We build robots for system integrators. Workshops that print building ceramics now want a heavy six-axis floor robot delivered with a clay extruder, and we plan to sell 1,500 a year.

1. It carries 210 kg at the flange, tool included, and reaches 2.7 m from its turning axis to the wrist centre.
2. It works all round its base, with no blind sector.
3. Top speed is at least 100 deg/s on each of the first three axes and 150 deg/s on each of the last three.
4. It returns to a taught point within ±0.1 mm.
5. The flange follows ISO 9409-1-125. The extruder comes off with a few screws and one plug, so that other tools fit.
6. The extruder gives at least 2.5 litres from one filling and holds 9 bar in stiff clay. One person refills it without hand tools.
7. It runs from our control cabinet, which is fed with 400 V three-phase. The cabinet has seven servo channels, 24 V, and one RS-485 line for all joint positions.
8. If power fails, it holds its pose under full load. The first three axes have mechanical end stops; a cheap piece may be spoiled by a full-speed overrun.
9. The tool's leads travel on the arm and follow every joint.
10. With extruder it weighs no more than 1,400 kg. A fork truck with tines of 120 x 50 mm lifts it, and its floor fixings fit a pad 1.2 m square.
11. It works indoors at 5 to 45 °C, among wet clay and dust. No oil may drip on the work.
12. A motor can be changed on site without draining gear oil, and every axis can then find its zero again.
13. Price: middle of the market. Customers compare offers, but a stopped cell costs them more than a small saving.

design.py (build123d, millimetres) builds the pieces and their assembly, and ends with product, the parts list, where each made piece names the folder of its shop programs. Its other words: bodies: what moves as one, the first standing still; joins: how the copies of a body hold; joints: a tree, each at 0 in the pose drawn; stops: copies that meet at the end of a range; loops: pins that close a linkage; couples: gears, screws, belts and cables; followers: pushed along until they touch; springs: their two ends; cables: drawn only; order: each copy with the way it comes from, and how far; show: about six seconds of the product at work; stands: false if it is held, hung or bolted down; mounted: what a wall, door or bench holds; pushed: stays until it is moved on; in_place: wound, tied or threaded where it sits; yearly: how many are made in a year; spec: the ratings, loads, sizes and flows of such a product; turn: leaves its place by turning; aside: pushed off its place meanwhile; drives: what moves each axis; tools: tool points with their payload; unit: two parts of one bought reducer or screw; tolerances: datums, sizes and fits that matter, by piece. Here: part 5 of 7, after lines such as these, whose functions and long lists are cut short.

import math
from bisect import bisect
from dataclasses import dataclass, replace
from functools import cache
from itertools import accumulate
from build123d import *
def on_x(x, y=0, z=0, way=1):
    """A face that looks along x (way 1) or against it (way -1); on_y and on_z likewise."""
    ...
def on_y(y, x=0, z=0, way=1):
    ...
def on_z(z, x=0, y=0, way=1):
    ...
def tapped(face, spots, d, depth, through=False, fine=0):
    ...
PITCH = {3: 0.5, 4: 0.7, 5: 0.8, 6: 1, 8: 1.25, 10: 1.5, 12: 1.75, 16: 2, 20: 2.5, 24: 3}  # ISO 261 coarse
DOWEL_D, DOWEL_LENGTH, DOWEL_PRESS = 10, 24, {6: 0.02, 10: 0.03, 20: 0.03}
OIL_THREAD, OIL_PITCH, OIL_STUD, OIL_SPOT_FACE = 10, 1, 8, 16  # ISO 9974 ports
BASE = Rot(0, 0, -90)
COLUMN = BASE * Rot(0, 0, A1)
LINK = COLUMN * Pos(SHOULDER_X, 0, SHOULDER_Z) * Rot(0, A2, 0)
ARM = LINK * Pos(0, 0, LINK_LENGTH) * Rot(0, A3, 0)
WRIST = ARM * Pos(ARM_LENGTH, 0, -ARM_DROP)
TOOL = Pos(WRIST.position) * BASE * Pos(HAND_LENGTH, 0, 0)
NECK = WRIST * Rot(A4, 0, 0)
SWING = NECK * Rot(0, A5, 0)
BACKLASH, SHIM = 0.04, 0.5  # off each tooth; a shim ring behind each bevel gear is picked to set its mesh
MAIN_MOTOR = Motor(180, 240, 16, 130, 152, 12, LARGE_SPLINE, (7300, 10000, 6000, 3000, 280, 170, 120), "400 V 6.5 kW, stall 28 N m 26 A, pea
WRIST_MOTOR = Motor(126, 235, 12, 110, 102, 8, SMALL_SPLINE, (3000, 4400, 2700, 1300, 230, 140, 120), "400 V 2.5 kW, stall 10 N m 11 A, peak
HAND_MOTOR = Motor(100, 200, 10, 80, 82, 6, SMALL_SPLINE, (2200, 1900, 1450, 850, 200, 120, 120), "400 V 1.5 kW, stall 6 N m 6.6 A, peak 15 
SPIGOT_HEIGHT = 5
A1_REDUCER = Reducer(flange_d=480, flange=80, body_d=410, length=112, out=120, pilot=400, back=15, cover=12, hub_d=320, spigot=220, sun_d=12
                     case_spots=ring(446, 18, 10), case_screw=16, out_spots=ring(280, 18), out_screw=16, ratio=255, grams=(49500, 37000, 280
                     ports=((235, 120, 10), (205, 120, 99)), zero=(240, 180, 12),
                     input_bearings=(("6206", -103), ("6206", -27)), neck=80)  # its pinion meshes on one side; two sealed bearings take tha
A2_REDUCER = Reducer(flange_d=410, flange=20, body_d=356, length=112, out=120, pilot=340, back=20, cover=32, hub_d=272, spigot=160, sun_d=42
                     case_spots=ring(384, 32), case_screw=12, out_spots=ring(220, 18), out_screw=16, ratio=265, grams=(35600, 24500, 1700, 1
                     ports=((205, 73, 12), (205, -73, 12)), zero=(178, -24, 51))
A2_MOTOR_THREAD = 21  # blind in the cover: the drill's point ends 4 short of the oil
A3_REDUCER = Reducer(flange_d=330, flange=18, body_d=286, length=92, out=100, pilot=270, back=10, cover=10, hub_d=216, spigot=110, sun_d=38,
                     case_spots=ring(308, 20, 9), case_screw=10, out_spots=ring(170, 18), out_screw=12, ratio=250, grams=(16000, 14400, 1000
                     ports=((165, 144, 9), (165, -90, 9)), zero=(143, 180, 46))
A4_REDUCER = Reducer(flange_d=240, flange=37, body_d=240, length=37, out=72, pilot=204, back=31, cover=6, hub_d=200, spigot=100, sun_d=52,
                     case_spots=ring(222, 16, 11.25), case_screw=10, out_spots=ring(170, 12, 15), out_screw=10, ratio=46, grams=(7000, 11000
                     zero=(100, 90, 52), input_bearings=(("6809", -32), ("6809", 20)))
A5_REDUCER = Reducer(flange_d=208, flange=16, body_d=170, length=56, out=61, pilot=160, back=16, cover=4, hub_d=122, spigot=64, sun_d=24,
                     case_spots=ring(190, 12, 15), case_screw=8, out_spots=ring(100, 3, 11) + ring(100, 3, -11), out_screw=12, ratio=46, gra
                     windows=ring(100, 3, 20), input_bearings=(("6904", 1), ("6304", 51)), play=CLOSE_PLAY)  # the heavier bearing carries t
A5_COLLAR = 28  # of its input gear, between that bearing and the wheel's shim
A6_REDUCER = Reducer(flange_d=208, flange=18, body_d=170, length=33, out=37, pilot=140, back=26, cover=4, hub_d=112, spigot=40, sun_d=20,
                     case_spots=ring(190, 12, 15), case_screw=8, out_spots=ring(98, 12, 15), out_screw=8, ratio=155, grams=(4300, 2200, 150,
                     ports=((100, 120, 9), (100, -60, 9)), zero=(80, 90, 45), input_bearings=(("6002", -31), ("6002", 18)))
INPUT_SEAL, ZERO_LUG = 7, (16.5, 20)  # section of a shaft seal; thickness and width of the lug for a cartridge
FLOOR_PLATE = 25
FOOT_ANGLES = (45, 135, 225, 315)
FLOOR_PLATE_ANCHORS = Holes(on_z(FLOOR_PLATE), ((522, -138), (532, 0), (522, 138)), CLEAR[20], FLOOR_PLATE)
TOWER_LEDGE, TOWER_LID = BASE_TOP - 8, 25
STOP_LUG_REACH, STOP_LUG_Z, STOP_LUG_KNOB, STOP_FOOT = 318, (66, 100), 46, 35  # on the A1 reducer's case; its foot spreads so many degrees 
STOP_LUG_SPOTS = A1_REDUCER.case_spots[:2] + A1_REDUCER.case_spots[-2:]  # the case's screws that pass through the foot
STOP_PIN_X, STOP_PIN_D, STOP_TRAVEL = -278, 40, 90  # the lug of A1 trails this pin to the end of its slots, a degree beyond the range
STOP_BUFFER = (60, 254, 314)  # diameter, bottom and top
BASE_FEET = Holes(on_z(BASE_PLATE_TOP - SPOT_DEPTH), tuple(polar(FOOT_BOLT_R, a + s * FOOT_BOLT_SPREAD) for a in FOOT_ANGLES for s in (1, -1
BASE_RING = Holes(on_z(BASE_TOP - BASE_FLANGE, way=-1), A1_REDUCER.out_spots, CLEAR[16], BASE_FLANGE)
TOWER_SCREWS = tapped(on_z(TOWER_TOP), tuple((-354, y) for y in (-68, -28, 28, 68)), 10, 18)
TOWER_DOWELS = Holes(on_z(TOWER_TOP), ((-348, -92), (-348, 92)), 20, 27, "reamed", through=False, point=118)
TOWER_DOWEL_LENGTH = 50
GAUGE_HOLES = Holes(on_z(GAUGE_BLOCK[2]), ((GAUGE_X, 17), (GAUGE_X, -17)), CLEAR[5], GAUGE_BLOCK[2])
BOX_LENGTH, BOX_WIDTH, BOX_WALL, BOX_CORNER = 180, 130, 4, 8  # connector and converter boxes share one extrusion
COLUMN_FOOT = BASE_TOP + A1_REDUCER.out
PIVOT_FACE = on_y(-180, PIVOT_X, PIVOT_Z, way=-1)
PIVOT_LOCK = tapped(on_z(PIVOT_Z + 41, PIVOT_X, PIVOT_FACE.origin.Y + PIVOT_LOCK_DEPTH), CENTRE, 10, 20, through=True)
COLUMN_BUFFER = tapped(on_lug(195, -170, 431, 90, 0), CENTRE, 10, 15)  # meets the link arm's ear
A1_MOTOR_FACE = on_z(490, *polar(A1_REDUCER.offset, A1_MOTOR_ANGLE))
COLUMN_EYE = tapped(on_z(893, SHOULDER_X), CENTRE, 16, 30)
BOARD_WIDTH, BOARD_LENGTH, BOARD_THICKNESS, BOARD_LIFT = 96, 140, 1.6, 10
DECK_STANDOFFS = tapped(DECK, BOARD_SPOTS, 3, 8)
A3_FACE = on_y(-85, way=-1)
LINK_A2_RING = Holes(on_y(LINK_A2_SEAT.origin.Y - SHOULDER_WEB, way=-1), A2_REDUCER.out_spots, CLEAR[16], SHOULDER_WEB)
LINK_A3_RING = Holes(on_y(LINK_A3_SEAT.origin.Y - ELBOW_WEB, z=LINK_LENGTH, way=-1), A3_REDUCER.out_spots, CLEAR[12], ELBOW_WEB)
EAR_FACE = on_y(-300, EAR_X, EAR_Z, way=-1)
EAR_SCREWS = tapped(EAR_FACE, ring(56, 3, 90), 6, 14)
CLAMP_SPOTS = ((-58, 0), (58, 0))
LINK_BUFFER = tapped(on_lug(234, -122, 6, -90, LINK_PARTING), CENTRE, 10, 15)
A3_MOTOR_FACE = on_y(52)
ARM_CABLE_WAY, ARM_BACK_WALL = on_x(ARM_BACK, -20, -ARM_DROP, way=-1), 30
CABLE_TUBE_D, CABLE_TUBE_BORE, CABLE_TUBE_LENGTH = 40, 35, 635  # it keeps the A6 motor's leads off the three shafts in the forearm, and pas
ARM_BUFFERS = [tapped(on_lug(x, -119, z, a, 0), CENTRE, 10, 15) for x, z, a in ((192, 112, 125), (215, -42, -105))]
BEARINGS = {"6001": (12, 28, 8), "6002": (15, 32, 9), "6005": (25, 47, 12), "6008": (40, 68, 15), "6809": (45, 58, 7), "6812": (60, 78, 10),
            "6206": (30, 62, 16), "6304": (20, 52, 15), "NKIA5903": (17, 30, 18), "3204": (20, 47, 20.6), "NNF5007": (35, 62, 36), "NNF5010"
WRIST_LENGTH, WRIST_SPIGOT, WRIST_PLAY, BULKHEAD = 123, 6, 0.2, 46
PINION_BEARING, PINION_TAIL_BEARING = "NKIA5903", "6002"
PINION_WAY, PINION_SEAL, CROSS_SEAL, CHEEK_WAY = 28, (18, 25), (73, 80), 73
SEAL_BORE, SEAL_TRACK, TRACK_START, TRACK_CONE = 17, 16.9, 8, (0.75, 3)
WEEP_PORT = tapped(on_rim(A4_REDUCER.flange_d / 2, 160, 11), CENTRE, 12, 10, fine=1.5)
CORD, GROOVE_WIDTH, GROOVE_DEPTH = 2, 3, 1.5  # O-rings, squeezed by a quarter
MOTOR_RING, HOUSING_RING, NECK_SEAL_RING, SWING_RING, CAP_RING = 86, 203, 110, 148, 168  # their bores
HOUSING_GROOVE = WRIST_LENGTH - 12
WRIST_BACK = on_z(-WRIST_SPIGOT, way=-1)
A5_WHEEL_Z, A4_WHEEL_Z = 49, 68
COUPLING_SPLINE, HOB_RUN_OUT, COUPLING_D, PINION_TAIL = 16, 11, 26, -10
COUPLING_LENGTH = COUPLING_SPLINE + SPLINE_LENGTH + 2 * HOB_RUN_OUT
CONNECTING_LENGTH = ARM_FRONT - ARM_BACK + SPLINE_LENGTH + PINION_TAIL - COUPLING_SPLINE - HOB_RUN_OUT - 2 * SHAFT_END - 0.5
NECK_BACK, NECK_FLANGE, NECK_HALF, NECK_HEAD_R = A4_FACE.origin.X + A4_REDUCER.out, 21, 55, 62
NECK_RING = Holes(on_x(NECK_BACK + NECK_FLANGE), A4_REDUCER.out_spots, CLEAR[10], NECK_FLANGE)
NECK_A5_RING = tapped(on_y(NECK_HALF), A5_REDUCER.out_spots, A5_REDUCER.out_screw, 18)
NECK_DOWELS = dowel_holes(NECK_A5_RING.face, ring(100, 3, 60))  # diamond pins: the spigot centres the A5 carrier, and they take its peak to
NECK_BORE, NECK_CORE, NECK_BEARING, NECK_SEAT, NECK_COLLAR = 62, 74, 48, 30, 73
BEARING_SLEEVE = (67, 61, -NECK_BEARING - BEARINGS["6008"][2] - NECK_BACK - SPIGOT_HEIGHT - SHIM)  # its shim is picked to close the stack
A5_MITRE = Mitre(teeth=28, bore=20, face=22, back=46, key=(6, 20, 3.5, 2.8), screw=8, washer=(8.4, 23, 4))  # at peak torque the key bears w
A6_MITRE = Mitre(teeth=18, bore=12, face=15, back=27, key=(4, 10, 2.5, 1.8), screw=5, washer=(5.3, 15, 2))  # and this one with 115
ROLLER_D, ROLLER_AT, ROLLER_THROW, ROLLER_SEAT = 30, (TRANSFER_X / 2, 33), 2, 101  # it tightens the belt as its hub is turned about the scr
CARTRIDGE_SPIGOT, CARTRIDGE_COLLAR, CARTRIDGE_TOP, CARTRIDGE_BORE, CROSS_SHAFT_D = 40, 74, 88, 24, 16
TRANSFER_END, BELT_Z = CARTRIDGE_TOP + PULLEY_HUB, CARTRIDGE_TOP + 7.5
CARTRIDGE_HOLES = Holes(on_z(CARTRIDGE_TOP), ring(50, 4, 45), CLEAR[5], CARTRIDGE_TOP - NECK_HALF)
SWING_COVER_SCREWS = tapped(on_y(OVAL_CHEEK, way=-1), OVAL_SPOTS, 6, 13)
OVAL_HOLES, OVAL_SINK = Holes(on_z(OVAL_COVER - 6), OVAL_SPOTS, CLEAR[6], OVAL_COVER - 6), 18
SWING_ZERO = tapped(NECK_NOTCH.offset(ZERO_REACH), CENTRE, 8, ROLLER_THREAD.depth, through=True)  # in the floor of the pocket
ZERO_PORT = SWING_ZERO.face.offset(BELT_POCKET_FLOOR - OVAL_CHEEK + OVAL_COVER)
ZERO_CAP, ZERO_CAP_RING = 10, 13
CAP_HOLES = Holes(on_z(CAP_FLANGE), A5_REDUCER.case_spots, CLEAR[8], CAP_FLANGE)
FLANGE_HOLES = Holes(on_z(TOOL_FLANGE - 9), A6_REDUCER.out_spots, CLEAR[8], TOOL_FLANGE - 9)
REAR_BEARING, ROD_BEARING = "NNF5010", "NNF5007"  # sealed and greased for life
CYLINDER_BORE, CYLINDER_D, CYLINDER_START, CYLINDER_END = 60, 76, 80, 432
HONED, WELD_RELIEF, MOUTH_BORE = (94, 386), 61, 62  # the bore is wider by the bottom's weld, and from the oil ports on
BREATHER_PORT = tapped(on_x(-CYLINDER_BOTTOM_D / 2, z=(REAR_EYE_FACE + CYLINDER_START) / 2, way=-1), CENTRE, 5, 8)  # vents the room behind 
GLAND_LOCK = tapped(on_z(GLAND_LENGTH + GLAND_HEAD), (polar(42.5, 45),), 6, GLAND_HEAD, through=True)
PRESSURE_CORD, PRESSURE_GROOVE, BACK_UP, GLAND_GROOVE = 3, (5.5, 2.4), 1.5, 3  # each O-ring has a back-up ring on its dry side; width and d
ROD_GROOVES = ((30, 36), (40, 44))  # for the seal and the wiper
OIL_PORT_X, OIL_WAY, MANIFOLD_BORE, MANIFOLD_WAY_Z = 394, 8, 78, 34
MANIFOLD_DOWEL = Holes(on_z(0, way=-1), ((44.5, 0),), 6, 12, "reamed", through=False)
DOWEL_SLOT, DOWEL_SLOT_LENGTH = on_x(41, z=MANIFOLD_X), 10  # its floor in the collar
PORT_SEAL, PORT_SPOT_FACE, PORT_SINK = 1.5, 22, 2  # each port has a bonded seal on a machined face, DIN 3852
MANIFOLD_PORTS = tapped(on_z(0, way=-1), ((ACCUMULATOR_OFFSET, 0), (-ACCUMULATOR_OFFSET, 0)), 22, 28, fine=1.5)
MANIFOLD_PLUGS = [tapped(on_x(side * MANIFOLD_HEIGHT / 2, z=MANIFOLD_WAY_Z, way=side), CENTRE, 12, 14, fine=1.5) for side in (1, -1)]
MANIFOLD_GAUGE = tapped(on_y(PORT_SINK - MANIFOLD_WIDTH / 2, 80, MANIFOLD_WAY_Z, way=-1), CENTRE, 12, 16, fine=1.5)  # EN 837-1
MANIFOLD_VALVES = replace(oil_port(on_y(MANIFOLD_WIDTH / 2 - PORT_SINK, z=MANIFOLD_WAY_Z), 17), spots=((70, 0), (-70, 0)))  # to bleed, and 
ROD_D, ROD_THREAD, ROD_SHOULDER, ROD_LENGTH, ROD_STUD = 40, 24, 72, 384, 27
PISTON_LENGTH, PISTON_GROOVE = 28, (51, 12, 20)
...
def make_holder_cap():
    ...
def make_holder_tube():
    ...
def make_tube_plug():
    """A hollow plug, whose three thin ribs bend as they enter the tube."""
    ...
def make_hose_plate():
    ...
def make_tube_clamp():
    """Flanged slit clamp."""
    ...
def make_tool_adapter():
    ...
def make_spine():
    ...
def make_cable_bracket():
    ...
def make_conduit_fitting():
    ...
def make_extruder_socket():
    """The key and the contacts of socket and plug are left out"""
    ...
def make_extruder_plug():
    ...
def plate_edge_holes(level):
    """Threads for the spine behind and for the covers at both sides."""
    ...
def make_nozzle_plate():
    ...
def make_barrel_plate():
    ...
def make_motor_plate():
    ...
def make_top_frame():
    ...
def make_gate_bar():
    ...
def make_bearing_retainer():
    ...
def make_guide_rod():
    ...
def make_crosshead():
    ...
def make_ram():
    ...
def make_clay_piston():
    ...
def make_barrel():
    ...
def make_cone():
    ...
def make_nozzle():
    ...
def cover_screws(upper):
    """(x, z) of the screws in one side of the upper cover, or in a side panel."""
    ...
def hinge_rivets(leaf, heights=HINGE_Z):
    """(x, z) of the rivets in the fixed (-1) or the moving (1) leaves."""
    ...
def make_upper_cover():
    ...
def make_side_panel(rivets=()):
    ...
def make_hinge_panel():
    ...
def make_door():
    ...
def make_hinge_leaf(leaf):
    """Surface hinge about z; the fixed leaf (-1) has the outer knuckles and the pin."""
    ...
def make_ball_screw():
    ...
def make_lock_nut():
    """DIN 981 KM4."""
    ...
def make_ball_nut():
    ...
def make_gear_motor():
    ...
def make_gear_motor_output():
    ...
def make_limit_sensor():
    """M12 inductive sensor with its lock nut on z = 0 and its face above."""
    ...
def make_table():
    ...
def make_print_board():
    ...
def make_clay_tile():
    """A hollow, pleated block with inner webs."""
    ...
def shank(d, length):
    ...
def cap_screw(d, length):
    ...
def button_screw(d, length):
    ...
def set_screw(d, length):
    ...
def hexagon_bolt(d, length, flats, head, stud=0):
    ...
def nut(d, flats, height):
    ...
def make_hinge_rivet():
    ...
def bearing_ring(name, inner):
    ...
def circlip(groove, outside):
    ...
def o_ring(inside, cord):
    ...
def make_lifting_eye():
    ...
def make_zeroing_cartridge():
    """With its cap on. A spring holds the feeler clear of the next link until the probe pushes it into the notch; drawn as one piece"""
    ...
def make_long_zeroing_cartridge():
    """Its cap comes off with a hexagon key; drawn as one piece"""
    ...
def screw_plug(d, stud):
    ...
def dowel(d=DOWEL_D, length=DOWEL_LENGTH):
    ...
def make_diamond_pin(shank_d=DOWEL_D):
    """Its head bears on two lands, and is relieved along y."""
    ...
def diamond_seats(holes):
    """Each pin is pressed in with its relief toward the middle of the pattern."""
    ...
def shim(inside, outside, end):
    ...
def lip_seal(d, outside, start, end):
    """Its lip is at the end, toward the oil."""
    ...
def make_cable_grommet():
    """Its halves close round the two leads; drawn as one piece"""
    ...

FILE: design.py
def make_earth_lug():
    with BuildPart() as part:
        with BuildSketch():
            Circle(7.5)
            Rectangle(14, 4.8, align=(Align.MIN, Align.CENTER))
            Circle(4.2, mode=Mode.SUBTRACT)
        extrude(amount=LUG)
        add(on_x(0, z=LUG_BARREL / 2 + 0.1) * sleeve(LUG_BARREL - 2 * LUG, LUG_BARREL, 13, LUG_LENGTH))
    return part.part


def make_spring_pin():
    with BuildPart() as part:
        add(turned(*stepped(-HOLDER_PIN.depth, (HOLDER_PIN.d, 0), hole=3.6)))
        Box(HOLDER_PIN.d, 0.7, HOLDER_PIN.depth, align=(Align.MIN, Align.CENTER, Align.MAX), mode=Mode.SUBTRACT)
    return part.part


def make_thumb_screw():
    return turned(*shank(5, 16), (5, 0), (5, 7.5), (10, 7.5), (10, 11.5), (0, 11.5))


def make_cable_clip(rise=CLIP_RISE):
    with BuildPart() as part:
        add(hexagon_bolt(8, 10, 13, rise - CLIP_D / 2 - 1))
        add(turned(*stepped(-10, (CLIP_D + 6, 10), hole=CLIP_D), at=on_x(0, z=rise)))
        with Locations(*[(0, side * (CLIP_D / 2 + 8), rise) for side in (1, -1)]):
            Box(18, 12, 5)
            Cylinder(3.5, 12)
    return part.part


def make_buffer():
    return turned(*shank(10, 12), (21, 0), (21, 26), (18, 30), (0, 30))


def standoff(d, flats, length, stud, depth):
    with BuildPart() as part:
        add(hexagon_bolt(d, stud, flats, length))
        boss(on_z(length), d, -depth, Mode.SUBTRACT)
    return part.part


def make_cable_gland():
    with BuildPart() as part:
        add(hexagon_bolt(12, 6, 14, 14))
        add(turned((0, 14), (7, 14), (7, 19), (0, 19), rounds={2: 3}))
        boss(on_z(-6), 6.2, 25, Mode.SUBTRACT)
    return part.part


def make_signal_socket():
    """Screwed in from inside the box, with its lead to the board on it; z = 0 is the wall's outside."""
    with BuildPart() as part:
        add(on_z(-BOX_WALL, way=-1) * hexagon_bolt(CONVERTER_SOCKETS.d, BOX_WALL + SIGNAL_SOCKET[1], 15, -BOX_WALL - SIGNAL_SOCKET[0]))
    return part.part


def make_signal_plug():
    start, end = SIGNAL_PLUG
    with BuildPart() as part:
        add(turned(*stepped(start, (15, start + 14), (13, end - 10), (9, end))))
        bore(on_z(start, way=-1), CONVERTER_SOCKETS.d, SIGNAL_SOCKET[1] - start, 0)
    return part.part


def motor_bearings(m, places):
    return [at * Pos(0, 0, z) for at in places for z in (-20, 46 - m.length)]


def motor_screws(m, places):
    return [at * Pos(x, y, -m.flange) * FLIP for at in places for x, y in m.spots]


def motor_plugs(m, places):
    return [at * m.plug(side) for at in places for side in (1, -1)]


def case_screws(r, at):
    return [at * Pos(x, y, r.flange) for x, y in r.case_spots]


def copies(piece, places, frame=Location()):
    return [frame * place * piece for place in places]


if __name__ == "__main__":
    assembly = Compound(children=[
        *copies(make_floor_plate(), [Rot(0, 0, a) for a in FOOT_ANGLES], BASE),  # Floor plate
        *copies(hexagon_bolt(20, FLOOR_PLATE, 30, 18, 10), [Rot(0, 0, a) * seat for a in FOOT_ANGLES for seat in FLOOR_PLATE_ANCHORS.seats()], BASE),  # Floor anchor
        BASE * make_base(),  # Base-1
        *copies(hexagon_bolt(24, 50, 36, 15), BASE_FEET.seats(), BASE),  # Foot bolt
        TOWER * make_tower_plate(),  # Tower plate-1
        *copies(dowel(TOWER_DOWELS.d, TOWER_DOWEL_LENGTH), TOWER_DOWELS.seats(TOWER_LID - TOWER_DOWEL_LENGTH), BASE),  # Tower dowel
        GAUGE * make_gauge_block(),  # Gauge block-1
        *copies(cap_screw(5, 30), GAUGE_HOLES.seats(), GAUGE),  # Gauge block screw
        *copies(cap_screw(10, 40), TOWER_SCREWS.seats(TOWER_LID), BASE),  # Tower screw
        BASE * Pos(STOP_PIN_X, 0, 0) * make_stop_pin(),  # Stop pin-1
        BASE * Pos(STOP_PIN_X, 0, 0) * sleeve(STOP_PIN_D - 0.5, *STOP_BUFFER),  # Stop buffer-1
        JUNCTION_BOX * make_junction_box(),  # Junction box-1
        CONDUIT_START * make_conduit_fitting(),  # Conduit fitting-1
        *copies(cap_screw(8, 16), BOND_STUDS),  # Earth stud
        *copies(nut(8, 13, 6.8), [at * Pos(0, 0, LUG) for at in BOND_LUGS]),  # Earth nut
        CONNECTOR_PLATE * make_connector_plate(),  # Connector plate-1
        *copies(cap_screw(6, 110), LID_HOLES.seats(), CONNECTOR_PLATE),  # Junction screw
        SOCKET_PLACES["Motor socket"] * make_socket("Motor socket"),  # Motor socket-1
        SOCKET_PLACES["Motor socket"] * make_socket_nut("Motor socket"),  # Motor socket nut-1
        SOCKET_PLACES["Data socket"] * make_socket("Data socket"),  # Data socket-1
        SOCKET_PLACES["Data socket"] * make_socket_nut("Data socket"),  # Data socket nut-1
        SOCKET_PLACES["Tool socket"] * make_socket("Tool socket"),  # Tool socket-1
        SOCKET_PLACES["Tool socket"] * make_socket_nut("Tool socket"),  # Tool socket nut-1
        COLUMN * make_column(),  # Column-1
        COLUMN * COLUMN_EYE.seats()[0] * make_lifting_eye(),  # Lifting eye-1
        *copies(make_box_gasket(), [at * Pos(0, 0, -(GASKET + GASKET_GAP) / 2) for at in (CONVERTER_BOX, CONVERTER_LID, JUNCTION_BOX, CONNECTOR_PLATE)]),  # Box gasket
        CONVERTER_BOX * make_converter_box(),  # Converter box-1
        CONVERTER_LID * make_converter_lid(),  # Converter lid-1
        *copies(cap_screw(6, 110), LID_HOLES.seats(THICK_LID - LID), CONVERTER_LID),  # Converter screw
        *copies(make_signal_socket(), CONVERTER_SOCKETS.seats(), CONVERTER_BOX),  # Signal socket
        *copies(nut(12, 15, 2.8), CONVERTER_SOCKETS.seats(), CONVERTER_BOX),  # Signal socket nut
        *copies(make_signal_plug(), CONVERTER_SOCKETS.seats(), CONVERTER_BOX),  # Signal plug
        *copies(standoff(3, 5.5, BOARD_LIFT, 6, 7), DECK_STANDOFFS.seats(), COLUMN),  # Standoff
        CONVERTER * Pos(0, 0, BOARD_LIFT) * make_converter_board(),  # Converter board-1
        *copies(cap_screw(3, 6), DECK_STANDOFFS.seats(BOARD_LIFT + BOARD_THICKNESS), COLUMN),  # Board screw
        LINK * make_link_arm(),  # Link arm-1
        ARM * make_forearm(),  # Forearm-1
        *copies(make_buffer(), [LINK * LINK_BUFFER.seats()[0], *[ARM * holes.seats()[0] for holes in ARM_BUFFERS], COLUMN * COLUMN_BUFFER.seats()[0]]),  # Buffer
        *copies(make_cable_clip(), SHORT_CLIPS),  # Cable clip
        *copies(make_cable_clip(LONG_CLIP_RISE), LONG_CLIPS),  # Long cable clip
        ARM * ARM_CABLE_WAY.location * FLIP * make_cable_tube(),  # Cable tube-1
        *copies(make_cable_grommet(), [Location(), FLIP * Pos(0, 0, CABLE_TUBE_LENGTH)], ARM * ARM_CABLE_WAY.location),  # Cable grommet
        *copies(make_earth_lug(), EARTH_LUGS + BOND_LUGS),  # Earth lug
        *copies(cap_screw(8, 12), [seat * Pos(0, 0, len(turns) * LUG) for seat, turns in EARTH_POINTS]),  # Earth screw
        *copies(make_zeroing_cartridge(), ZERO_SEATS),  # Zeroing cartridge
        SWING * SWING_ZERO.seats()[0] * make_long_zeroing_cartridge(),  # Long zeroing cartridge-1
        SWING * ZERO_PORT.offset(-ZERO_CAP / 2).location * o_ring(ZERO_CAP_RING, CORD),  # Cartridge O-ring-1
        *copies(make_motor_housing(MAIN_MOTOR), MAIN_MOTORS),  # Main motor housing
        *copies(make_motor_stator(MAIN_MOTOR), MAIN_MOTORS),  # Main motor stator
        *copies(make_motor_rotor(MAIN_MOTOR), MAIN_MOTORS),  # Main motor rotor
        *copies(make_motor_brake(MAIN_MOTOR), MAIN_MOTORS),  # Main motor brake
        *copies(make_motor_resolver(MAIN_MOTOR), MAIN_MOTORS),  # Main motor resolver
        *copies(make_motor_bearing(MAIN_MOTOR), motor_bearings(MAIN_MOTOR, MAIN_MOTORS)),  # Main motor bearing
        *copies(cap_screw(12, 35), motor_screws(MAIN_MOTOR, MAIN_MOTORS)),  # Main motor screw
        *copies(make_motor_housing(WRIST_MOTOR), WRIST_MOTORS),  # Wrist motor housing
        *copies(make_motor_stator(WRIST_MOTOR), WRIST_MOTORS),  # Wrist motor stator
        *copies(make_motor_rotor(WRIST_MOTOR), [A4_MOTOR * Rot(0, 0, 180), A5_MOTOR]),  # Wrist motor rotor
        *copies(make_motor_brake(WRIST_MOTOR), WRIST_MOTORS),  # Wrist motor brake
        *copies(make_motor_resolver(WRIST_MOTOR), WRIST_MOTORS),  # Wrist motor resolver
        *copies(make_motor_bearing(WRIST_MOTOR), motor_bearings(WRIST_MOTOR, WRIST_MOTORS)),  # Wrist motor bearing
        *copies(cap_screw(8, 30), motor_screws(WRIST_MOTOR, WRIST_MOTORS)),  # Wrist motor screw
        *copies(make_motor_housing(HAND_MOTOR), [A6_MOTOR]),  # Hand motor housing
        *copies(make_motor_stator(HAND_MOTOR), [A6_MOTOR]),  # Hand motor stator
        *copies(make_motor_rotor(HAND_MOTOR), [CENTRE_LINE * Pos(0, 0, -WRIST_SPIGOT)]),  # Hand motor rotor
        *copies(make_motor_brake(HAND_MOTOR), [A6_MOTOR]),  # Hand motor brake
        *copies(make_motor_resolver(HAND_MOTOR), [A6_MOTOR]),  # Hand motor resolver
        *copies(make_motor_bearing(HAND_MOTOR), motor_bearings(HAND_MOTOR, [A6_MOTOR])),  # Hand motor bearing
        *copies(cap_screw(6, 25), motor_screws(HAND_MOTOR, [A6_MOTOR])),  # Hand motor screw
        *copies(make_motor_plug(), motor_plugs(MAIN_MOTOR, MAIN_MOTORS)),  # Main motor plug
        *copies(make_motor_plug(), motor_plugs(WRIST_MOTOR, WRIST_MOTORS)),  # Wrist motor plug
        *copies(make_motor_plug(), motor_plugs(HAND_MOTOR, [A6_MOTOR])),  # Hand motor plug
        A1_UNIT * make_a1_reducer_case(),  # A1 reducer case-1
        *copies(make_reducer_bearing(A1_REDUCER), main_bearing_places(A1_REDUCER), A1_UNIT),  # A1 main bearing
        A1_UNIT * make_reducer_seal(A1_REDUCER),  # A1 lip seal-1
        A1_CARRIER * make_reducer_carrier(A1_REDUCER),  # A1 carrier-1
        *copies(make_reducer_disc(A1_REDUCER), disc_places(A1_REDUCER), A1_CARRIER),  # A1 cycloid disc
        *copies(make_reducer_crank(A1_REDUCER), crank_places(A1_REDUCER), A1_CARRIER),  # A1 crank
        A2_UNIT * make_notched_case(A2_REDUCER, MAIN_MOTOR),  # A2 reducer case-1
        *copies(make_reducer_bearing(A2_REDUCER), main_bearing_places(A2_REDUCER), A2_UNIT),  # A2 main bearing
        A2_UNIT * make_reducer_seal(A2_REDUCER),  # A2 lip seal-1
        A2_CARRIER * make_reducer_carrier(A2_REDUCER),  # A2 carrier-1
        *copies(make_reducer_disc(A2_REDUCER), disc_places(A2_REDUCER), A2_CARRIER),  # A2 cycloid disc
        *copies(make_reducer_crank(A2_REDUCER), crank_places(A2_REDUCER), A2_CARRIER),  # A2 crank
        A3_UNIT * make_notched_case(A3_REDUCER),  # A3 reducer case-1
        *copies(make_reducer_bearing(A3_REDUCER), main_bearing_places(A3_REDUCER), A3_UNIT),  # A3 main bearing
        A3_UNIT * make_reducer_seal(A3_REDUCER),  # A3 lip seal-1
        A3_CARRIER * make_reducer_carrier(A3_REDUCER),  # A3 carrier-1
        *copies(make_reducer_disc(A3_REDUCER), disc_places(A3_REDUCER), A3_CARRIER),  # A3 cycloid disc
        *copies(make_reducer_crank(A3_REDUCER), crank_places(A3_REDUCER), A3_CARRIER),  # A3 crank

        A4_UNIT * make_lugged_case(A4_REDUCER),  # A4 reducer case-1
        *copies(make_reducer_bearing(A4_REDUCER), main_bearing_places(A4_REDUCER), A4_UNIT),  # A4 main bearing
        A4_UNIT * make_reducer_seal(A4_REDUCER),  # A4 lip seal-1
        A4_CARRIER * make_reducer_carrier(A4_REDUCER),  # A4 carrier-1
        *copies(make_reducer_disc(A4_REDUCER), disc_places(A4_REDUCER), A4_CARRIER),  # A4 cycloid disc
        *copies(make_reducer_crank(A4_REDUCER), crank_places(A4_REDUCER), A4_CARRIER),  # A4 crank
        A5_UNIT * make_reducer_case(A5_REDUCER),  # A5 reducer case-1
        *copies(make_reducer_bearing(A5_REDUCER), main_bearing_places(A5_REDUCER), A5_UNIT),  # A5 main bearing
        A5_UNIT * make_reducer_seal(A5_REDUCER),  # A5 lip seal-1
        A5_CARRIER * make_reducer_carrier(A5_REDUCER),  # A5 carrier-1
        *copies(make_reducer_disc(A5_REDUCER), disc_places(A5_REDUCER), A5_CARRIER),  # A5 cycloid disc
        *copies(make_reducer_crank(A5_REDUCER), crank_places(A5_REDUCER), A5_CARRIER),  # A5 crank
        A6_UNIT * make_lugged_case(A6_REDUCER),  # A6 reducer case-1
        *copies(make_reducer_bearing(A6_REDUCER), main_bearing_places(A6_REDUCER), A6_UNIT),  # A6 main bearing
        A6_UNIT * make_reducer_seal(A6_REDUCER),  # A6 lip seal-1
        A6_CARRIER * make_reducer_carrier(A6_REDUCER),  # A6 carrier-1
        *copies(make_reducer_disc(A6_REDUCER), disc_places(A6_REDUCER), A6_CARRIER),  # A6 cycloid disc
        *copies(make_reducer_crank(A6_REDUCER), crank_places(A6_REDUCER), A6_CARRIER),  # A6 crank
        A1_UNIT * make_a1_centre_gear(),  # A1 centre gear-1
        A1_UNIT * Pos(*A1_REDUCER.input_spot) * make_reducer_input(A1_REDUCER, A1_MOTOR_FACE.origin.Z - COLUMN_FOOT),  # A1 input gear-1
        A2_UNIT * make_reducer_input(A2_REDUCER, A2_REDUCER.back),  # A2 input gear-1
        A3_UNIT * make_reducer_input(A3_REDUCER, A3_MOTOR_FACE.origin.Y - A3_FACE.origin.Y),  # A3 input gear-1
        A4_UNIT * make_a4_input_gear(),  # A4 input gear-1
        A5_BEVEL * A5_APEX.inverse() * make_a5_input_gear(),  # A5 input gear-1
        A6_BEVELS[3] * A6_APEX.inverse() * make_a6_input_gear(),  # A6 input gear-1
        A1_UNIT * make_cover_seal(A1_REDUCER, A1_REDUCER.hollow + 10),  # A1 tube seal-1
        A1_UNIT * Pos(*A1_REDUCER.input_spot) * make_cover_seal(A1_REDUCER, A1_REDUCER.shaft_d),  # A1 input seal-1
        A2_UNIT * make_cover_seal(A2_REDUCER, A2_REDUCER.shaft_d),  # A2 input seal-1
        A3_UNIT * make_cover_seal(A3_REDUCER, A3_REDUCER.shaft_d),  # A3 input seal-1
        *copies(bearing_ring("6206", True), input_bearing_places(A1_REDUCER), A1_UNIT),  # A1 input bearing inner
        *copies(bearing_ring("6206", False), input_bearing_places(A1_REDUCER), A1_UNIT),  # A1 input bearing outer
        *copies(bearing_ring("6809", True), input_bearing_places(A4_REDUCER), A4_UNIT),  # A4 input bearing inner
        *copies(bearing_ring("6809", False), input_bearing_places(A4_REDUCER), A4_UNIT),  # A4 input bearing outer
        *copies(bearing_ring("6904", True), input_bearing_places(A5_REDUCER)[:1], A5_CARRIER),  # A5 tail bearing inner
        *copies(bearing_ring("6904", False), input_bearing_places(A5_REDUCER)[:1], A5_CARRIER),  # A5 tail bearing outer
        *copies(bearing_ring("6304", True), input_bearing_places(A5_REDUCER)[1:], A5_CARRIER),  # A5 input bearing inner
        *copies(bearing_ring("6304", False), input_bearing_places(A5_REDUCER)[1:], A5_CARRIER),  # A5 input bearing outer
        *copies(bearing_ring("6002", True), input_bearing_places(A6_REDUCER), A6_UNIT),  # A6 input bearing inner
        *copies(bearing_ring("6002", False), input_bearing_places(A6_REDUCER), A6_UNIT),  # A6 input bearing outer
        *copies(cap_screw(16, 100), case_screws(A1_REDUCER, A1_UNIT)[2:-2]),  # A1 case screw
        *copies(cap_screw(16, 120), [Pos(x, y, STOP_LUG_Z[1]) for x, y in STOP_LUG_SPOTS], A1_UNIT),  # Stop lug screw
        *copies(cap_screw(16, 55), BASE_RING.seats(), BASE),  # A1 carrier screw
        *copies(cap_screw(12, 40), case_screws(A2_REDUCER, A2_UNIT)),  # A2 case screw
        *copies(cap_screw(16, 50), LINK_A2_RING.seats(), LINK),  # A2 carrier screw
        *copies(cap_screw(10, 40), case_screws(A3_REDUCER, A3_UNIT)),  # A3 case screw
        *copies(cap_screw(12, 40), LINK_A3_RING.seats(), LINK),  # A3 carrier screw
        *copies(cap_screw(10, 55), case_screws(A4_REDUCER, A4_UNIT)[1::2]),  # A4 case screw
        *copies(cap_screw(10, 35), NECK_RING.seats(), NECK),  # A4 carrier screw
        *copies(cap_screw(8, 40), CAP_HOLES.seats(), A5_UNIT * FLIP),  # A5 case screw
        *copies(cap_screw(12, 75), NECK_A5_RING.seats(A5_REDUCER.out - A5_REDUCER.levels[1]), NECK),  # A5 carrier screw
        *copies(make_diamond_pin(DOWEL_D + DOWEL_PRESS[DOWEL_D]), [seat * Pos(0, 0, DOWEL_LENGTH) * FLIP for seat in diamond_seats(NECK_DOWELS)], NECK),  # A5 dowel
        *copies(cap_screw(8, 30), case_screws(A6_REDUCER, A6_UNIT)),  # A6 case screw
        *copies(cap_screw(8, 20), FLANGE_HOLES.seats(), FLANGE),  # A6 carrier screw
        HOUSING * make_wrist_housing(),  # Wrist housing-1
        HOUSING * WRIST_BACK.location * IN_GROOVE * o_ring(MOTOR_RING, CORD),  # Motor O-ring-1
        HOUSING * Pos(0, 0, HOUSING_GROOVE) * o_ring(HOUSING_RING, CORD),  # Housing O-ring-1
        NECK * on_x(NECK_BACK, way=-1).location * IN_GROOVE * o_ring(NECK_SEAL_RING, CORD),  # Neck O-ring-1
        A6_UNIT * IN_GROOVE * o_ring(SWING_RING, CORD),  # Swing O-ring-1
        A5_UNIT * IN_GROOVE * o_ring(CAP_RING, CORD),  # Cap O-ring-1
        *copies(lip_seal(SEAL_BORE, PINION_WAY, *PINION_SEAL), (A4_LINE, A5_LINE, HOUSING)),  # Pinion seal
        HOUSING * WEEP_PORT.seats(-0.5)[0] * make_weep_plug(),  # Weep plug-1
        *copies(lip_seal(CROSS_SHAFT_D, CARTRIDGE_BORE, -CROSS_SEAL[1], -CROSS_SEAL[0]), [line * FLIP for line in CROSS_LINES]),  # Cross shaft seal
        *copies(cap_screw(10, 180), case_screws(A4_REDUCER, A4_UNIT)[::2]),  # Wrist screw
        *copies(screw_plug(OIL_THREAD, OIL_STUD), OIL_PLUGS),  # Oil plug
        *copies(make_connecting_shaft(), CONNECTING_SHAFTS),  # Connecting shaft
        *copies(make_shaft_end(), [at * end for at in CONNECTING_SHAFTS for end in (FLIP, Pos(0, 0, CONNECTING_LENGTH))]),  # Shaft end
        *copies(make_coupling_sleeve(), [line * Pos(0, 0, PINION_TAIL - COUPLING_LENGTH - 0.2) for line in (A4_LINE, A5_LINE)]),  # Coupling sleeve
        A4_LINE * make_a4_pinion(),  # A4 pinion-1
        A5_LINE * make_a5_pinion(),  # A5 pinion-1
        *copies(bearing_ring(PINION_BEARING, True), [line * Pos(0, 0, BULKHEAD) * FLIP for line in (A4_LINE, A5_LINE)]),  # Pinion bearing inner
        *copies(bearing_ring(PINION_BEARING, False), [line * Pos(0, 0, BULKHEAD) * FLIP for line in (A4_LINE, A5_LINE)]),  # Pinion bearing outer
        *copies(bearing_ring(PINION_TAIL_BEARING, True), [line * Pos(0, 0, -WRIST_SPIGOT) for line in (A4_LINE, A5_LINE)]),  # Pinion tail bearing inner
        *copies(bearing_ring(PINION_TAIL_BEARING, False), [line * Pos(0, 0, -WRIST_SPIGOT) for line in (A4_LINE, A5_LINE)]),  # Pinion tail bearing outer
        *copies(circlip(14.3, 18.7), [line * Pos(0, 0, -WRIST_SPIGOT - 1) for line in (A4_LINE, A5_LINE)]),  # Pinion circlip
        HOUSING * Pos(0, 0, A4_WHEEL_Z) * make_a4_wheel(),  # A4 wheel-1
        HOUSING * Pos(0, 0, A5_WHEEL_Z) * make_a5_wheel(),  # A5 wheel-1
        HOUSING * make_hollow_shaft(),  # Hollow shaft-1
        HOUSING * Pos(0, 0, BULKHEAD - BEARINGS["6005"][2]) * bearing_ring("6005", True),  # Hollow shaft bearing inner-1
        HOUSING * Pos(0, 0, BULKHEAD - BEARINGS["6005"][2]) * bearing_ring("6005", False),  # Hollow shaft bearing outer-1
        CENTRE_LINE * make_centre_shaft(),  # Centre shaft-1
        NECK * on_x(0, way=-1).location * make_gear_spacer(),  # Gear spacer-1
        NECK * make_wrist_neck(),  # Wrist neck-1
        NECK * on_x(NECK_BACK + SPIGOT_HEIGHT).location * make_bearing_sleeve(),  # Bearing sleeve-1
        NECK * on_x(NECK_BACK + SPIGOT_HEIGHT).location * shim(BEARING_SLEEVE[1], BEARING_SLEEVE[0], BEARING_SLEEVE[2] + SHIM),  # Sleeve shim-1
        NECK * on_x(0, way=-1).location * shim(BEARINGS["6008"][0], 48, NECK_BEARING),  # A5 pinion shim-1
        A5_BEVEL * shim(A5_MITRE.bore, A5_COLLAR, A5_MITRE.back),  # A5 wheel shim-1
        NECK * on_x(-NECK_BEARING, way=-1).location * bearing_ring("6008", True),  # Neck bearing inner-1
        NECK * on_x(-NECK_BEARING, way=-1).location * bearing_ring("6008", False),  # Neck bearing outer-1
        WRIST * on_x(0, way=-1).location * make_a5_bevel_pinion(),  # A5 bevel pinion-1
        A5_BEVEL * make_a5_bevel_wheel(),  # A5 bevel wheel-1
        A5_BEVEL * make_mitre_key(A5_MITRE),  # A5 gear key-1
        A5_BEVEL * make_mitre_washer(A5_MITRE),  # A5 gear washer-1
        *copies(cap_screw(8, 20), mitre_screws(A5_MITRE, [A5_BEVEL])),  # A5 gear screw
        *copies(make_a6_bevel_gear(), A6_BEVELS),  # A6 bevel gear
        *copies(shim(A6_MITRE.bore, 17, A6_MITRE.back), A6_BEVELS),  # A6 shim
        *copies(make_mitre_key(A6_MITRE), A6_BEVELS),  # A6 gear key
        *copies(make_mitre_washer(A6_MITRE), A6_BEVELS),  # A6 gear washer
        *copies(cap_screw(5, 12), mitre_screws(A6_MITRE, A6_BEVELS)),  # A6 gear screw
        *copies(make_bearing_cartridge(), CROSS_LINES),  # Bearing cartridge
        *copies(cap_screw(5, 45), [line * seat for line in CROSS_LINES for seat in CARTRIDGE_HOLES.seats()]),  # Cartridge screw
        *copies(bearing_ring("6001", True), SMALL_BEARINGS),  # Small bearing inner
        *copies(bearing_ring("6001", False), SMALL_BEARINGS),  # Small bearing outer
        *copies(bearing_ring("6001", True), PULLEY_BEARINGS),  # Pulley bearing inner
        *copies(bearing_ring("6001", False), PULLEY_BEARINGS),  # Pulley bearing outer
        *copies(make_cross_shaft(), CROSS_SHAFTS),  # Cross shaft
        *copies(make_key(), CROSS_SHAFTS),  # Parallel key
        *copies(make_pulley(), CROSS_SHAFTS),  # Transfer pulley
        BELT_LINE * make_belt(),  # Transfer belt-1
        ROLLER * make_roller_hub(),  # Roller hub-1
        ROLLER * make_belt_roller(),  # Belt roller-1
        ROLLER * Pos(ROLLER_THROW, 0, ROLLER_SEAT) * cap_screw(6, 40),  # Roller screw-1
        *copies(circlip(11.5, 15.1), [line * Pos(0, 0, TRANSFER_END) for line in CROSS_SHAFTS]),  # Gear circlip
        CROSS_LINES[0] * Pos(0, 0, CARTRIDGE_COLLAR - BEARINGS["6812"][2]) * bearing_ring("6812", True),  # Cheek bearing inner-1
        CROSS_LINES[0] * Pos(0, 0, CARTRIDGE_COLLAR - BEARINGS["6812"][2]) * bearing_ring("6812", False),  # Cheek bearing outer-1
        SWING * make_swing_housing(),  # Swing housing-1
        *copies(turned(*stepped(-3, (20, 0))), WRIST_BUFFERS),  # Wrist buffer
        SWING * SWING_COVER_SCREWS.face.location * make_oval_cover(),  # Oval cover-1
        *copies(cap_screw(6, 16), SWING_COVER_SCREWS.seats(OVAL_HOLES.depth), SWING),  # Oval cover screw
        A5_UNIT * FLIP * make_reducer_cap(),  # Reducer cap-1
        FLANGE * make_tool_flange(),  # Tool flange-1
        COLUMN * PIVOT_FACE.location * make_pivot_pin(),  # Pivot pin-1
        COLUMN * PIVOT_LOCK.seats()[0] * cap_screw(10, 25),  # Pivot screw-1
        REAR_EYE * make_rear_eye(),  # Rear eye-1
        REAR_EYE * Pos(0, 0, -BEARINGS[REAR_BEARING][2] / 2) * bearing_ring(REAR_BEARING, True),  # Rear bearing inner-1
        REAR_EYE * Pos(0, 0, -BEARINGS[REAR_BEARING][2] / 2) * bearing_ring(REAR_BEARING, False),  # Rear bearing outer-1
        CYLINDER * make_cylinder_bottom(),  # Cylinder bottom-1
        CYLINDER * BREATHER_PORT.seats()[0] * make_breather(),  # Breather-1
        CYLINDER * make_cylinder_tube(),  # Cylinder tube-1
        MANIFOLD * make_manifold(),  # Manifold-1
        *copies(o_ring(MANIFOLD_BORE - 1, PRESSURE_CORD), [at * Pos(0, 0, BACK_UP + 2) for at in MANIFOLD_SEALS]),  # Manifold O-ring
        *copies(back_up_ring(MANIFOLD_BORE), MANIFOLD_SEALS),  # Manifold back-up ring
        MANIFOLD * MANIFOLD_DOWEL.seats(-DOWEL_SLOT_LENGTH - 1)[0] * dowel(MANIFOLD_DOWEL.d, 2 * DOWEL_SLOT_LENGTH),  # Manifold dowel-1
        CYLINDER * make_manifold_collar(),  # Manifold collar-1
        *copies(port_seal(MANIFOLD_PORTS.d), MANIFOLD_PORTS.seats(), MANIFOLD),  # Accumulator seal
        *copies(make_accumulator(), MANIFOLD_PORTS.seats(PORT_SEAL), MANIFOLD),  # Accumulator
        *copies(make_charging_valve(), MANIFOLD_VALVES.seats(), MANIFOLD),  # Charging valve
        MANIFOLD * MANIFOLD_PLUGS[0].face.location * screw_plug(12, 12),  # Manifold plug-1
        MANIFOLD * MANIFOLD_PLUGS[1].face.location * make_bursting_disc(),  # Bursting disc-1
        MANIFOLD * MANIFOLD_GAUGE.seats()[0] * port_seal(MANIFOLD_GAUGE.d),  # Gauge seal-1
        MANIFOLD * MANIFOLD_GAUGE.seats(PORT_SEAL)[0] * make_pressure_gauge(),  # Pressure gauge-1
        GLAND * make_gland(),  # Gland-1
        GLAND_SEAL * Pos(0, 0, BACK_UP + 2) * o_ring(MOUTH_BORE - 5, PRESSURE_CORD),  # Gland O-ring-1
        GLAND_SEAL * back_up_ring(MOUTH_BORE - 2 * PRESSURE_GROOVE[1]),  # Gland back-up ring-1
        GLAND * GLAND_LOCK.seats()[0] * set_screw(GLAND_LOCK.d, 16),  # Gland screw-1
        GLAND * sleeve(ROD_D - 1, ROD_D + 8.1, ROD_GROOVES[0][0] + 0.1, ROD_GROOVES[0][1] - 0.1),  # Rod seal-1
        GLAND * sleeve(ROD_D - 1, ROD_D + 8.1, ROD_GROOVES[1][0] + 0.1, ROD_GROOVES[1][1] - 0.1),  # Rod wiper-1
        PISTON * make_piston(),  # Piston-1
        PISTON * sleeve(PISTON_GROOVE[0], CYLINDER_BORE + 1.1, PISTON_GROOVE[1] + 0.1, PISTON_GROOVE[2] - 0.1),  # Piston seal-1
        PISTON * Pos(0, 0, PISTON_LENGTH) * make_piston_rod(),  # Piston rod-1
        ROD_EYE * make_rod_eye(),  # Rod eye-1
        ROD_EYE * Pos(0, 0, -BEARINGS[ROD_BEARING][2] / 2) * bearing_ring(ROD_BEARING, True),  # Rod bearing inner-1
        ROD_EYE * Pos(0, 0, -BEARINGS[ROD_BEARING][2] / 2) * bearing_ring(ROD_BEARING, False),  # Rod bearing outer-1
        LINK * EAR_FACE.location * make_ear_pin(),  # Ear pin-1
        *copies(cap_screw(6, 20), EAR_SCREWS.seats(EAR_PIN_HOLES.depth), LINK),  # Ear pin screw
        HOSE_RAIL * make_hose_rail(),  # Hose rail-1
        *copies(cap_screw(10, 20), RAIL_HOLES.seats(), HOSE_RAIL),  # Rail screw
        SHELL * make_lower_shell(),  # Lower shell-1
        *copies(sleeve(6.4, 18, 0, 1.6), RAIL_THREADS.seats(SHELL_WALL) + TRACK_THREADS.seats(SHELL_WALL), HOSE_RAIL),  # Shell washer
        *copies(button_screw(6, 16), RAIL_THREADS.seats(SHELL_WALL + 1.6) + TRACK_THREADS.seats(SHELL_WALL + 1.6), HOSE_RAIL),  # Shell screw
        SHELL * make_upper_shell(),  # Upper shell-1
        *copies(make_shell_latch(), LATCHES, SHELL),  # Shell latch
        *copies(make_shell_collar(), (OUTLET, INLET)),  # Shell collar
        OUTLET * make_hose_guide(),  # Hose guide-1
        SPRING_SEAT * make_return_spring(),  # Return spring-1
        SPRING_SEAT * Pos(0, 0, -25) * make_spring_holder(),  # Spring holder-1
        *copies(make_hose_clamp(), HOSE_CLAMPS),  # Hose clamp
        *copies(cap_screw(8, 20), [at * Pos(x, y, CLAMP_FOOT) for at in HOSE_CLAMPS for x, y in CLAMP_SPOTS]),  # Hose clamp screw
        HOLDER * make_holder_ring(),  # Holder ring-1
        HOLDER * make_holder_cap(),  # Holder cap-1
        *copies(cap_screw(8, 40), HOLDER_HOLES.seats(), HOLDER),  # Holder screw
        HOLDER * on_x(HOLDER_TUBE_START).location * make_holder_tube(),  # Holder tube-1
        HOLDER * HOLDER_PIN.seats()[0] * make_spring_pin(),  # Holder pin-1
        HOLDER * on_x(HOLDER_TUBE_END).location * make_tube_plug(),  # Tube plug-1
        HOSE_PLATE_PLACE * make_hose_plate(),  # Hose plate-1
        HOSE_PLATE_PLACE * Pos(0, 0, HOSE_PLATE) * make_tube_clamp(),  # Tube clamp-1
        *copies(cap_screw(8, 20), HOSE_PLATE_TUBE.seats(TUBE_CLAMP_FLANGE), HOSE_PLATE_PLACE),  # Tube clamp screw

        HOSE_PLATE_PLACE * Pos(0, 0, HOSE_PLATE) * PINCH_HOLE.seats()[0] * cap_screw(8, 25),  # Pinch screw-1
        ADAPTER * make_tool_adapter(),  # Tool adapter-1
        ADAPTER * SPINE_DOWELS.seats(-DOWEL_LENGTH / 2)[0] * dowel(),  # Tool dowel-1
        *copies(make_diamond_pin(), [diamond_seats(holes)[-1] for holes in (ADAPTER_DOWEL, SPINE_DOWELS)], ADAPTER),  # Diamond pin
        *copies(cap_screw(10, 40), ADAPTER_HOLES.seats(), ADAPTER),  # Adapter screw
        SPINE * make_spine(),  # Spine-1
        SPINE * make_cable_bracket(),  # Cable bracket-1
        *copies(button_screw(5, 10), BRACKET_HOLES.seats(), SPINE),  # Bracket screw
        BRACKET_SEAT * make_cable_gland(),  # Cable gland-1
        BRACKET_SEAT * Pos(0, 0, -COVER) * FLIP * nut(12, 15, 2.8),  # Cable gland nut-1
        *copies(standoff(5, 8, COVER_SPACER, 8, 10), [holes.face.location for holes in EDGE_THREADS], SPINE),  # Cover spacer
        TOOL_CONNECTOR * make_extruder_socket(),  # Extruder socket-1
        TOOL_CONNECTOR * make_extruder_plug(),  # Extruder plug-1
        *copies(cap_screw(6, 16), [at * Pos(x, y, FITTING_FLANGE) for at in (TOOL_CONNECTOR, CONDUIT_START) for x, y in FITTING_SCREWS.spots]),  # Fitting screw
        *copies(cap_screw(10, 60), ADAPTER_THREADS.seats(SPINE_DEPTH), ADAPTER),  # Spine screw
        RAM * make_nozzle_plate(),  # Nozzle plate-1
        RAM * make_barrel_plate(),  # Barrel plate-1
        RAM * make_motor_plate(),  # Motor plate-1
        RAM * make_top_frame(),  # Top frame-1
        *copies(cap_screw(8, 55), [seat for level in PLATE_LEVELS for seat in plate_edge_holes(level)[0].seats(SPINE_DEPTH)], RAM),  # Plate screw
        *copies(make_guide_rod(), [Pos(x, y, BARREL_PLATE_Z[1] - GUIDE_SEAT) for x, y in TIE_SPOTS], RAM),  # Guide rod
        *copies(cap_screw(12, 50), [Pos(x, y, MOTOR_PLATE_Z[1]) for x, y in TIE_SPOTS], RAM),  # Guide rod screw
        *copies(turned(*stepped(-440, (12, 0))), [Pos(x, y, BARREL_PLATE_Z[1] + 20) for x, y in TIE_SPOTS], RAM),  # Tie rod
        *copies(nut(12, 18, 10.8), [on_z(z, x, y, side).location for z, side in ((BARREL_PLATE_Z[0], -1), (NOZZLE_PLATE_Z[1], 1), (NOZZLE_PLATE_Z[0], -1)) for x, y in TIE_SPOTS], RAM),  # Tie nut
        *copies(make_gate_bar(), [holes.face.location for holes in GATE_THREADS.values()], RAM),  # Gate bar
        *copies(make_thumb_screw(), [seat for holes in GATE_THREADS.values() for seat in holes.seats(GATE_BAR)], RAM),  # Thumb screw
        *copies(sleeve(GUIDE_D - 0.5, RAM_BUFFER, 0, CROSSHEAD_CLEAR), [Pos(x, y, z) for z in (BARREL_PLATE_Z[1], MOTOR_PLATE_Z[0] - CROSSHEAD_CLEAR) for x, y in TIE_SPOTS[::2]], RAM),  # Ram buffer
        RAM * Pos(0, 0, CROSSHEAD_Z) * make_crosshead(),  # Crosshead-1
        *copies(sleeve(GUIDE_D, GUIDE_BUSH, 0, CROSSHEAD), [Pos(x, y, CROSSHEAD_Z) for x, y in TIE_SPOTS], RAM),  # Guide bush
        RAM * Pos(0, 0, CROSSHEAD_Z + CROSSHEAD) * make_ball_nut(),  # Ball nut-1
        *copies(cap_screw(6, 20), CROSSHEAD_NUT.seats(CROSSHEAD_Z + 10), RAM),  # Ball nut screw
        RAM_FOOT * make_ram(),  # Ram-1
        *copies(cap_screw(5, 30), CROSSHEAD_RAM.seats(CROSSHEAD_Z), RAM),  # Ram screw
        RAM_FOOT * make_clay_piston(),  # Clay piston-1
        *copies(cap_screw(6, 20), [holes.seats()[0] for holes in RAM_LOCKS], RAM_FOOT),  # Piston screw
        *copies(o_ring(BARREL_BORE - 7, 4), [Pos(0, 0, z) for z in (CROSSHEAD_Z - RAM_LENGTH - 9.5, CROSSHEAD_Z - RAM_LENGTH - 30.5, BARREL_Z[0] + 5.5)], RAM),  # Barrel O-ring
        RAM * make_barrel(),  # Barrel-1
        RAM * make_cone(),  # Cone-1
        RAM * make_nozzle(),  # Nozzle-1
        RAM * Pos(0, 0, MOTOR_PLATE_Z[0]) * make_ball_screw(),  # Ball screw-1
        RAM * Pos(0, 0, MOTOR_PLATE_Z[0]) * bearing_ring("3204", True),  # Thrust bearing inner-1
        RAM * Pos(0, 0, MOTOR_PLATE_Z[0]) * bearing_ring("3204", False),  # Thrust bearing outer-1
        RAM * Pos(0, 0, MOTOR_PLATE_Z[0] + BEARINGS["3204"][2]) * make_lock_nut(),  # Lock nut-1
        RAM * RETAINER_SCREWS.face.location * make_bearing_retainer(),  # Bearing retainer-1
        *copies(cap_screw(5, 12), RETAINER_SCREWS.seats(RETAINER), RAM),  # Retainer screw
        RAM * Pos(0, 0, MOTOR_PLATE_Z[1]) * make_gear_motor(),  # Gear motor-1
        RAM * Pos(0, 0, MOTOR_PLATE_Z[1]) * make_gear_motor_output(),  # Gear motor output-1
        *copies(cap_screw(6, 20), [Pos(x, y, MOTOR_PLATE_Z[1] + 10) for x, y in GEAR_MOTOR_SPOTS], RAM),  # Gear motor screw
        *copies(make_limit_sensor(), LIMIT_SENSORS),  # Limit sensor
        *copies(make_signal_plug(), SENSOR_PLUGS),  # Sensor plug
        TOOL * make_upper_cover(),  # Upper cover-1
        TOOL * on_y(COVER_HALF, way=-1).location * make_hinge_panel(),  # Hinge panel-1
        TOOL * on_y(COVER - COVER_HALF, way=-1).location * make_side_panel(),  # Side panel-1
        *copies(button_screw(5, 10), [on_y(side * COVER_HALF, x, z, side).location for side in (1, -1) for x, z in cover_screws(True) + cover_screws(False)], TOOL),  # Cover screw
        TOOL * make_door(),  # Door-1
        *copies(make_hinge_leaf(-1), HINGES),  # Fixed leaf
        *copies(make_hinge_leaf(1), HINGES),  # Door leaf
        *copies(make_hinge_rivet(), [on_y(COVER_HALF + 2.5, x, z).location for leaf in (-1, 1) for x, z in hinge_rivets(leaf)], TOOL),  # Hinge rivet
        *copies(turned(*stepped(0, (12, MAGNET_LENGTH))), [holes.seats(-holes.depth)[0] for holes in MAGNET_HOLES.values()], RAM),  # Door magnet
        Pos(*TABLE_AT) * make_table(),  # Table-1
        Pos(*TABLE_AT, TILE_Z - PRINT_BOARD[2]) * make_print_board(),  # Print board-1
        Pos(*TILE_AT, TILE_Z) * make_clay_tile(),  # Clay tile-1
    ])


def every(name, count, first=1):
    return [f"{name}-{k}" for k in range(first, first + count)]


def one(*names, k=1):
    return [f"{name}-{k}" for name in names]


def point(frame, x=0, y=0, z=0):
    return list((frame * Pos(x, y, z)).position)


def way(frame, x=0, y=0, z=0):
    return list(((frame * Pos(x, y, z)).position - frame.position).normalized())


def made(name, material, finish, **more):
    return {name: {"folder": name.lower().replace(" ", "_"), "material": material, "finish": finish, **more}}


def bought(name, sold_as, material, finish, grams, **more):
    return {name: {"bought": sold_as, "material": material, "finish": finish, "grams": round(grams, 1), **more}}


def thread(d, start, end, male=True, pitch=None):
    return {"male": male, "d": d, "pitch": pitch or PITCH[d], "from": [0, 0, start], "to": [0, 0, end]}


def taps(*sets):
    return [{**thread(holes.d, 0, 0, False, holes.pitch), "from": point(seat), "to": point(seat, z=-holes.depth)} for holes in sets if holes.kind == "tapped" for seat in holes.seats()]


def motor_pieces(size, m):
    parts = [("housing", "aluminium", BLACK), ("stator", "steel", "copper"), ("rotor", "steel", STEEL), ("brake", "steel", "blackened steel"), ("resolver", "steel", "brass"),
             ("bearing", "bearing steel", STEEL), ("plug", "zinc", "chrome")]
    return {name: entry for (part, material, finish), grams in zip(parts, m.grams)
            for name, entry in bought(f"{size} motor {part}", f"AC servo motor {m.rating} with brake and resolver", material, finish, grams).items()}


def reducer_pieces(axis, r):
    motor_screws = [tapped(on_z(-r.back, way=-1), MAIN_MOTOR.spots, MAIN_MOTOR.screw, A2_MOTOR_THREAD)] * (r is A2_REDUCER)
    cartridge = [r.zero_hole(ZERO_LUG[0])] if r in (A4_REDUCER, A6_REDUCER) else []
    gear_screw = [m.thread(apex) for unit, m, apex in ((A5_REDUCER, A5_MITRE, A5_APEX), (A6_REDUCER, A6_MITRE, A6_APEX)) if r is unit]
    parts = [("reducer case", "steel", WHITE, taps(*motor_screws, *cartridge, *r.oil_ports)), ("carrier", "steel", WHITE if r is A4_REDUCER else "grey steel", taps(reducer_out_holes(r))),
             ("main bearing", "bearing steel", STEEL, []), ("lip seal", "rubber NBR", "black rubber", []), ("cycloid disc", "bearing steel", "blackened steel", []),
             ("crank", "steel", STEEL, []), ("input gear", "steel", STEEL, taps(*gear_screw)), ("centre gear", "steel", STEEL, [])]
    sold_as, pieces = f"cycloidal reducer size {r.body_d}, {r.ratio} to 1", {}
    for (part, material, finish, threads), grams in zip(parts, r.grams):
        pieces |= bought(f"{axis} {part}", sold_as, material, finish, grams, threads=threads)
    for part, (size, _) in zip(("tail" if r is A5_REDUCER else "input", "input"), r.input_bearings):
        pieces |= bearing_pieces(f"{axis} {part} bearing", size, unit=sold_as)
    for name, grams in zip(cover_seals(axis), (8, 25)):
        pieces |= bought(name, sold_as, "rubber FKM", "black rubber", grams)
    return pieces


def cover_seals(axis):
    return [f"{axis} input seal"] * (axis in ("A1", "A2", "A3")) + ["A1 tube seal"] * (axis == "A1")


def input_rings(axis, side):
    """The inner or outer rings of the bearings that carry a reducer's input gear."""
    return one(f"A5 input bearing {side}", f"A5 tail bearing {side}") if axis == "A5" else every(f"{axis} input bearing {side}", 2) * (axis in ("A1", "A4", "A6"))


def bearing_pieces(name, size, seals="", kind="ball", unit=None):
    d, outside, width = BEARINGS[size]
    sold_as, grams = unit or f"{kind} bearing {size}{seals}, {d} x {outside} x {width}", 0.0042 * (outside ** 2 - d ** 2) * width
    return {**bought(f"{name} inner", sold_as, "bearing steel", STEEL, 0.4 * grams), **bought(f"{name} outer", sold_as, "bearing steel", STEEL, 0.6 * grams)}


def socket_pieces(name, sold_as):
    d = SOCKETS[name][2]
    return {**bought(name, sold_as, "brass", "chrome", 0.16 * d * d, threads=[thread(d, LID, -14, pitch=1.5)]),
            **bought(f"{name} nut", f"lock nut M{d} x 1.5", "brass", "chrome", 0.8 * d, threads=[thread(d, 0, -6, False, 1.5)])}


def rings(name, k=1):
    return one(f"{name} inner", f"{name} outer", k=k)


def motor_fixed(size, k):
    return one(*[f"{size} motor {part}" for part in ("housing", "stator", "brake", "resolver")], k=k) + every(f"{size} motor bearing", 2, 2 * k - 1) + every(f"{size} motor plug", 2, 2 * k - 1)


def motor_fittings(size, k):
    return motor_fixed(size, k) + every(f"{size} motor screw", 4, 4 * k - 3)


def case_parts(axis):
    return one(f"{axis} reducer case", f"{axis} lip seal", *cover_seals(axis)) + every(f"{axis} main bearing", 2)


def carrier_parts(axis):
    return one(f"{axis} carrier") + every(f"{axis} cycloid disc", 2) + every(f"{axis} crank", 3) + one("A1 centre gear") * (axis == "A1")


def reducer_parts(axis):
    return carrier_parts(axis) + case_parts(axis) + one(f"{axis} input gear") + input_rings(axis, "inner") + input_rings(axis, "outer")


def clamp_parts(k):
    return one("Hose clamp", k=k) + every("Hose clamp screw", 2, 2 * k - 1)


def earth_parts(k):
    return one("Earth screw", k=k) + every("Earth lug", len(EARTH_POINTS[k - 1][1]), 2 * k - 1)


def hinge(name, on, moves, frame, axis, **more):
    return {"name": name, "type": "hinge", "on": on, "moves": moves, "at": point(frame), "axis": way(frame, *axis), **more}


def put(names, frame=None, side=(0, 0, 1), travel=120):
    step = {"put": [names] if isinstance(names, str) else names}
    return {**step, "from": way(frame, *side), "travel": travel} if frame else step


def group(name, *steps):
    return {"group": name, "steps": list(steps)}


def motor_steps(size, k, frame, travel=320):
    return [put(motor_fixed(size, k) + one(f"{size} motor rotor", k=k), frame, DOWN, travel), put(every(f"{size} motor screw", 4, 4 * k - 3), frame, DOWN, travel)]


def clamp_steps(k, side=(0, 0, 1)):
    return [put(f"Hose clamp-{k}", HOSE_CLAMPS[k - 1], side), put(every("Hose clamp screw", 2, 2 * k - 1), HOSE_CLAMPS[k - 1])]


def earth_steps(k, travel=40):
    screw, *lugs = earth_parts(k)
    return [put(name, EARTH_POINTS[k - 1][0], UP, travel) for name in (*lugs, screw)]


def bond_steps(k):
    return [put(f"Earth stud-{k}", BOND_STUDS[k - 1]), *[put(name, BOND_LUGS[k - 1], UP, 20) for name in (f"Earth lug-{len(EARTH_LUGS) + k}", f"Earth nut-{k}")]]


def mitre_parts(axis, k=1):
    """Shim, key, gear, washer and screw, as they go onto a shaft."""
    shim_ring, wheel = ("A5 wheel shim", "A5 bevel wheel") if axis == "A5" else ("A6 shim", "A6 bevel gear")
    return one(shim_ring, f"{axis} gear key", wheel, f"{axis} gear washer", f"{axis} gear screw", k=k)


def mitre_steps(axis, k=1):
    return [put(name, A5_BEVEL if axis == "A5" else A6_BEVELS[k - 1], DOWN) for name in mitre_parts(axis, k)]
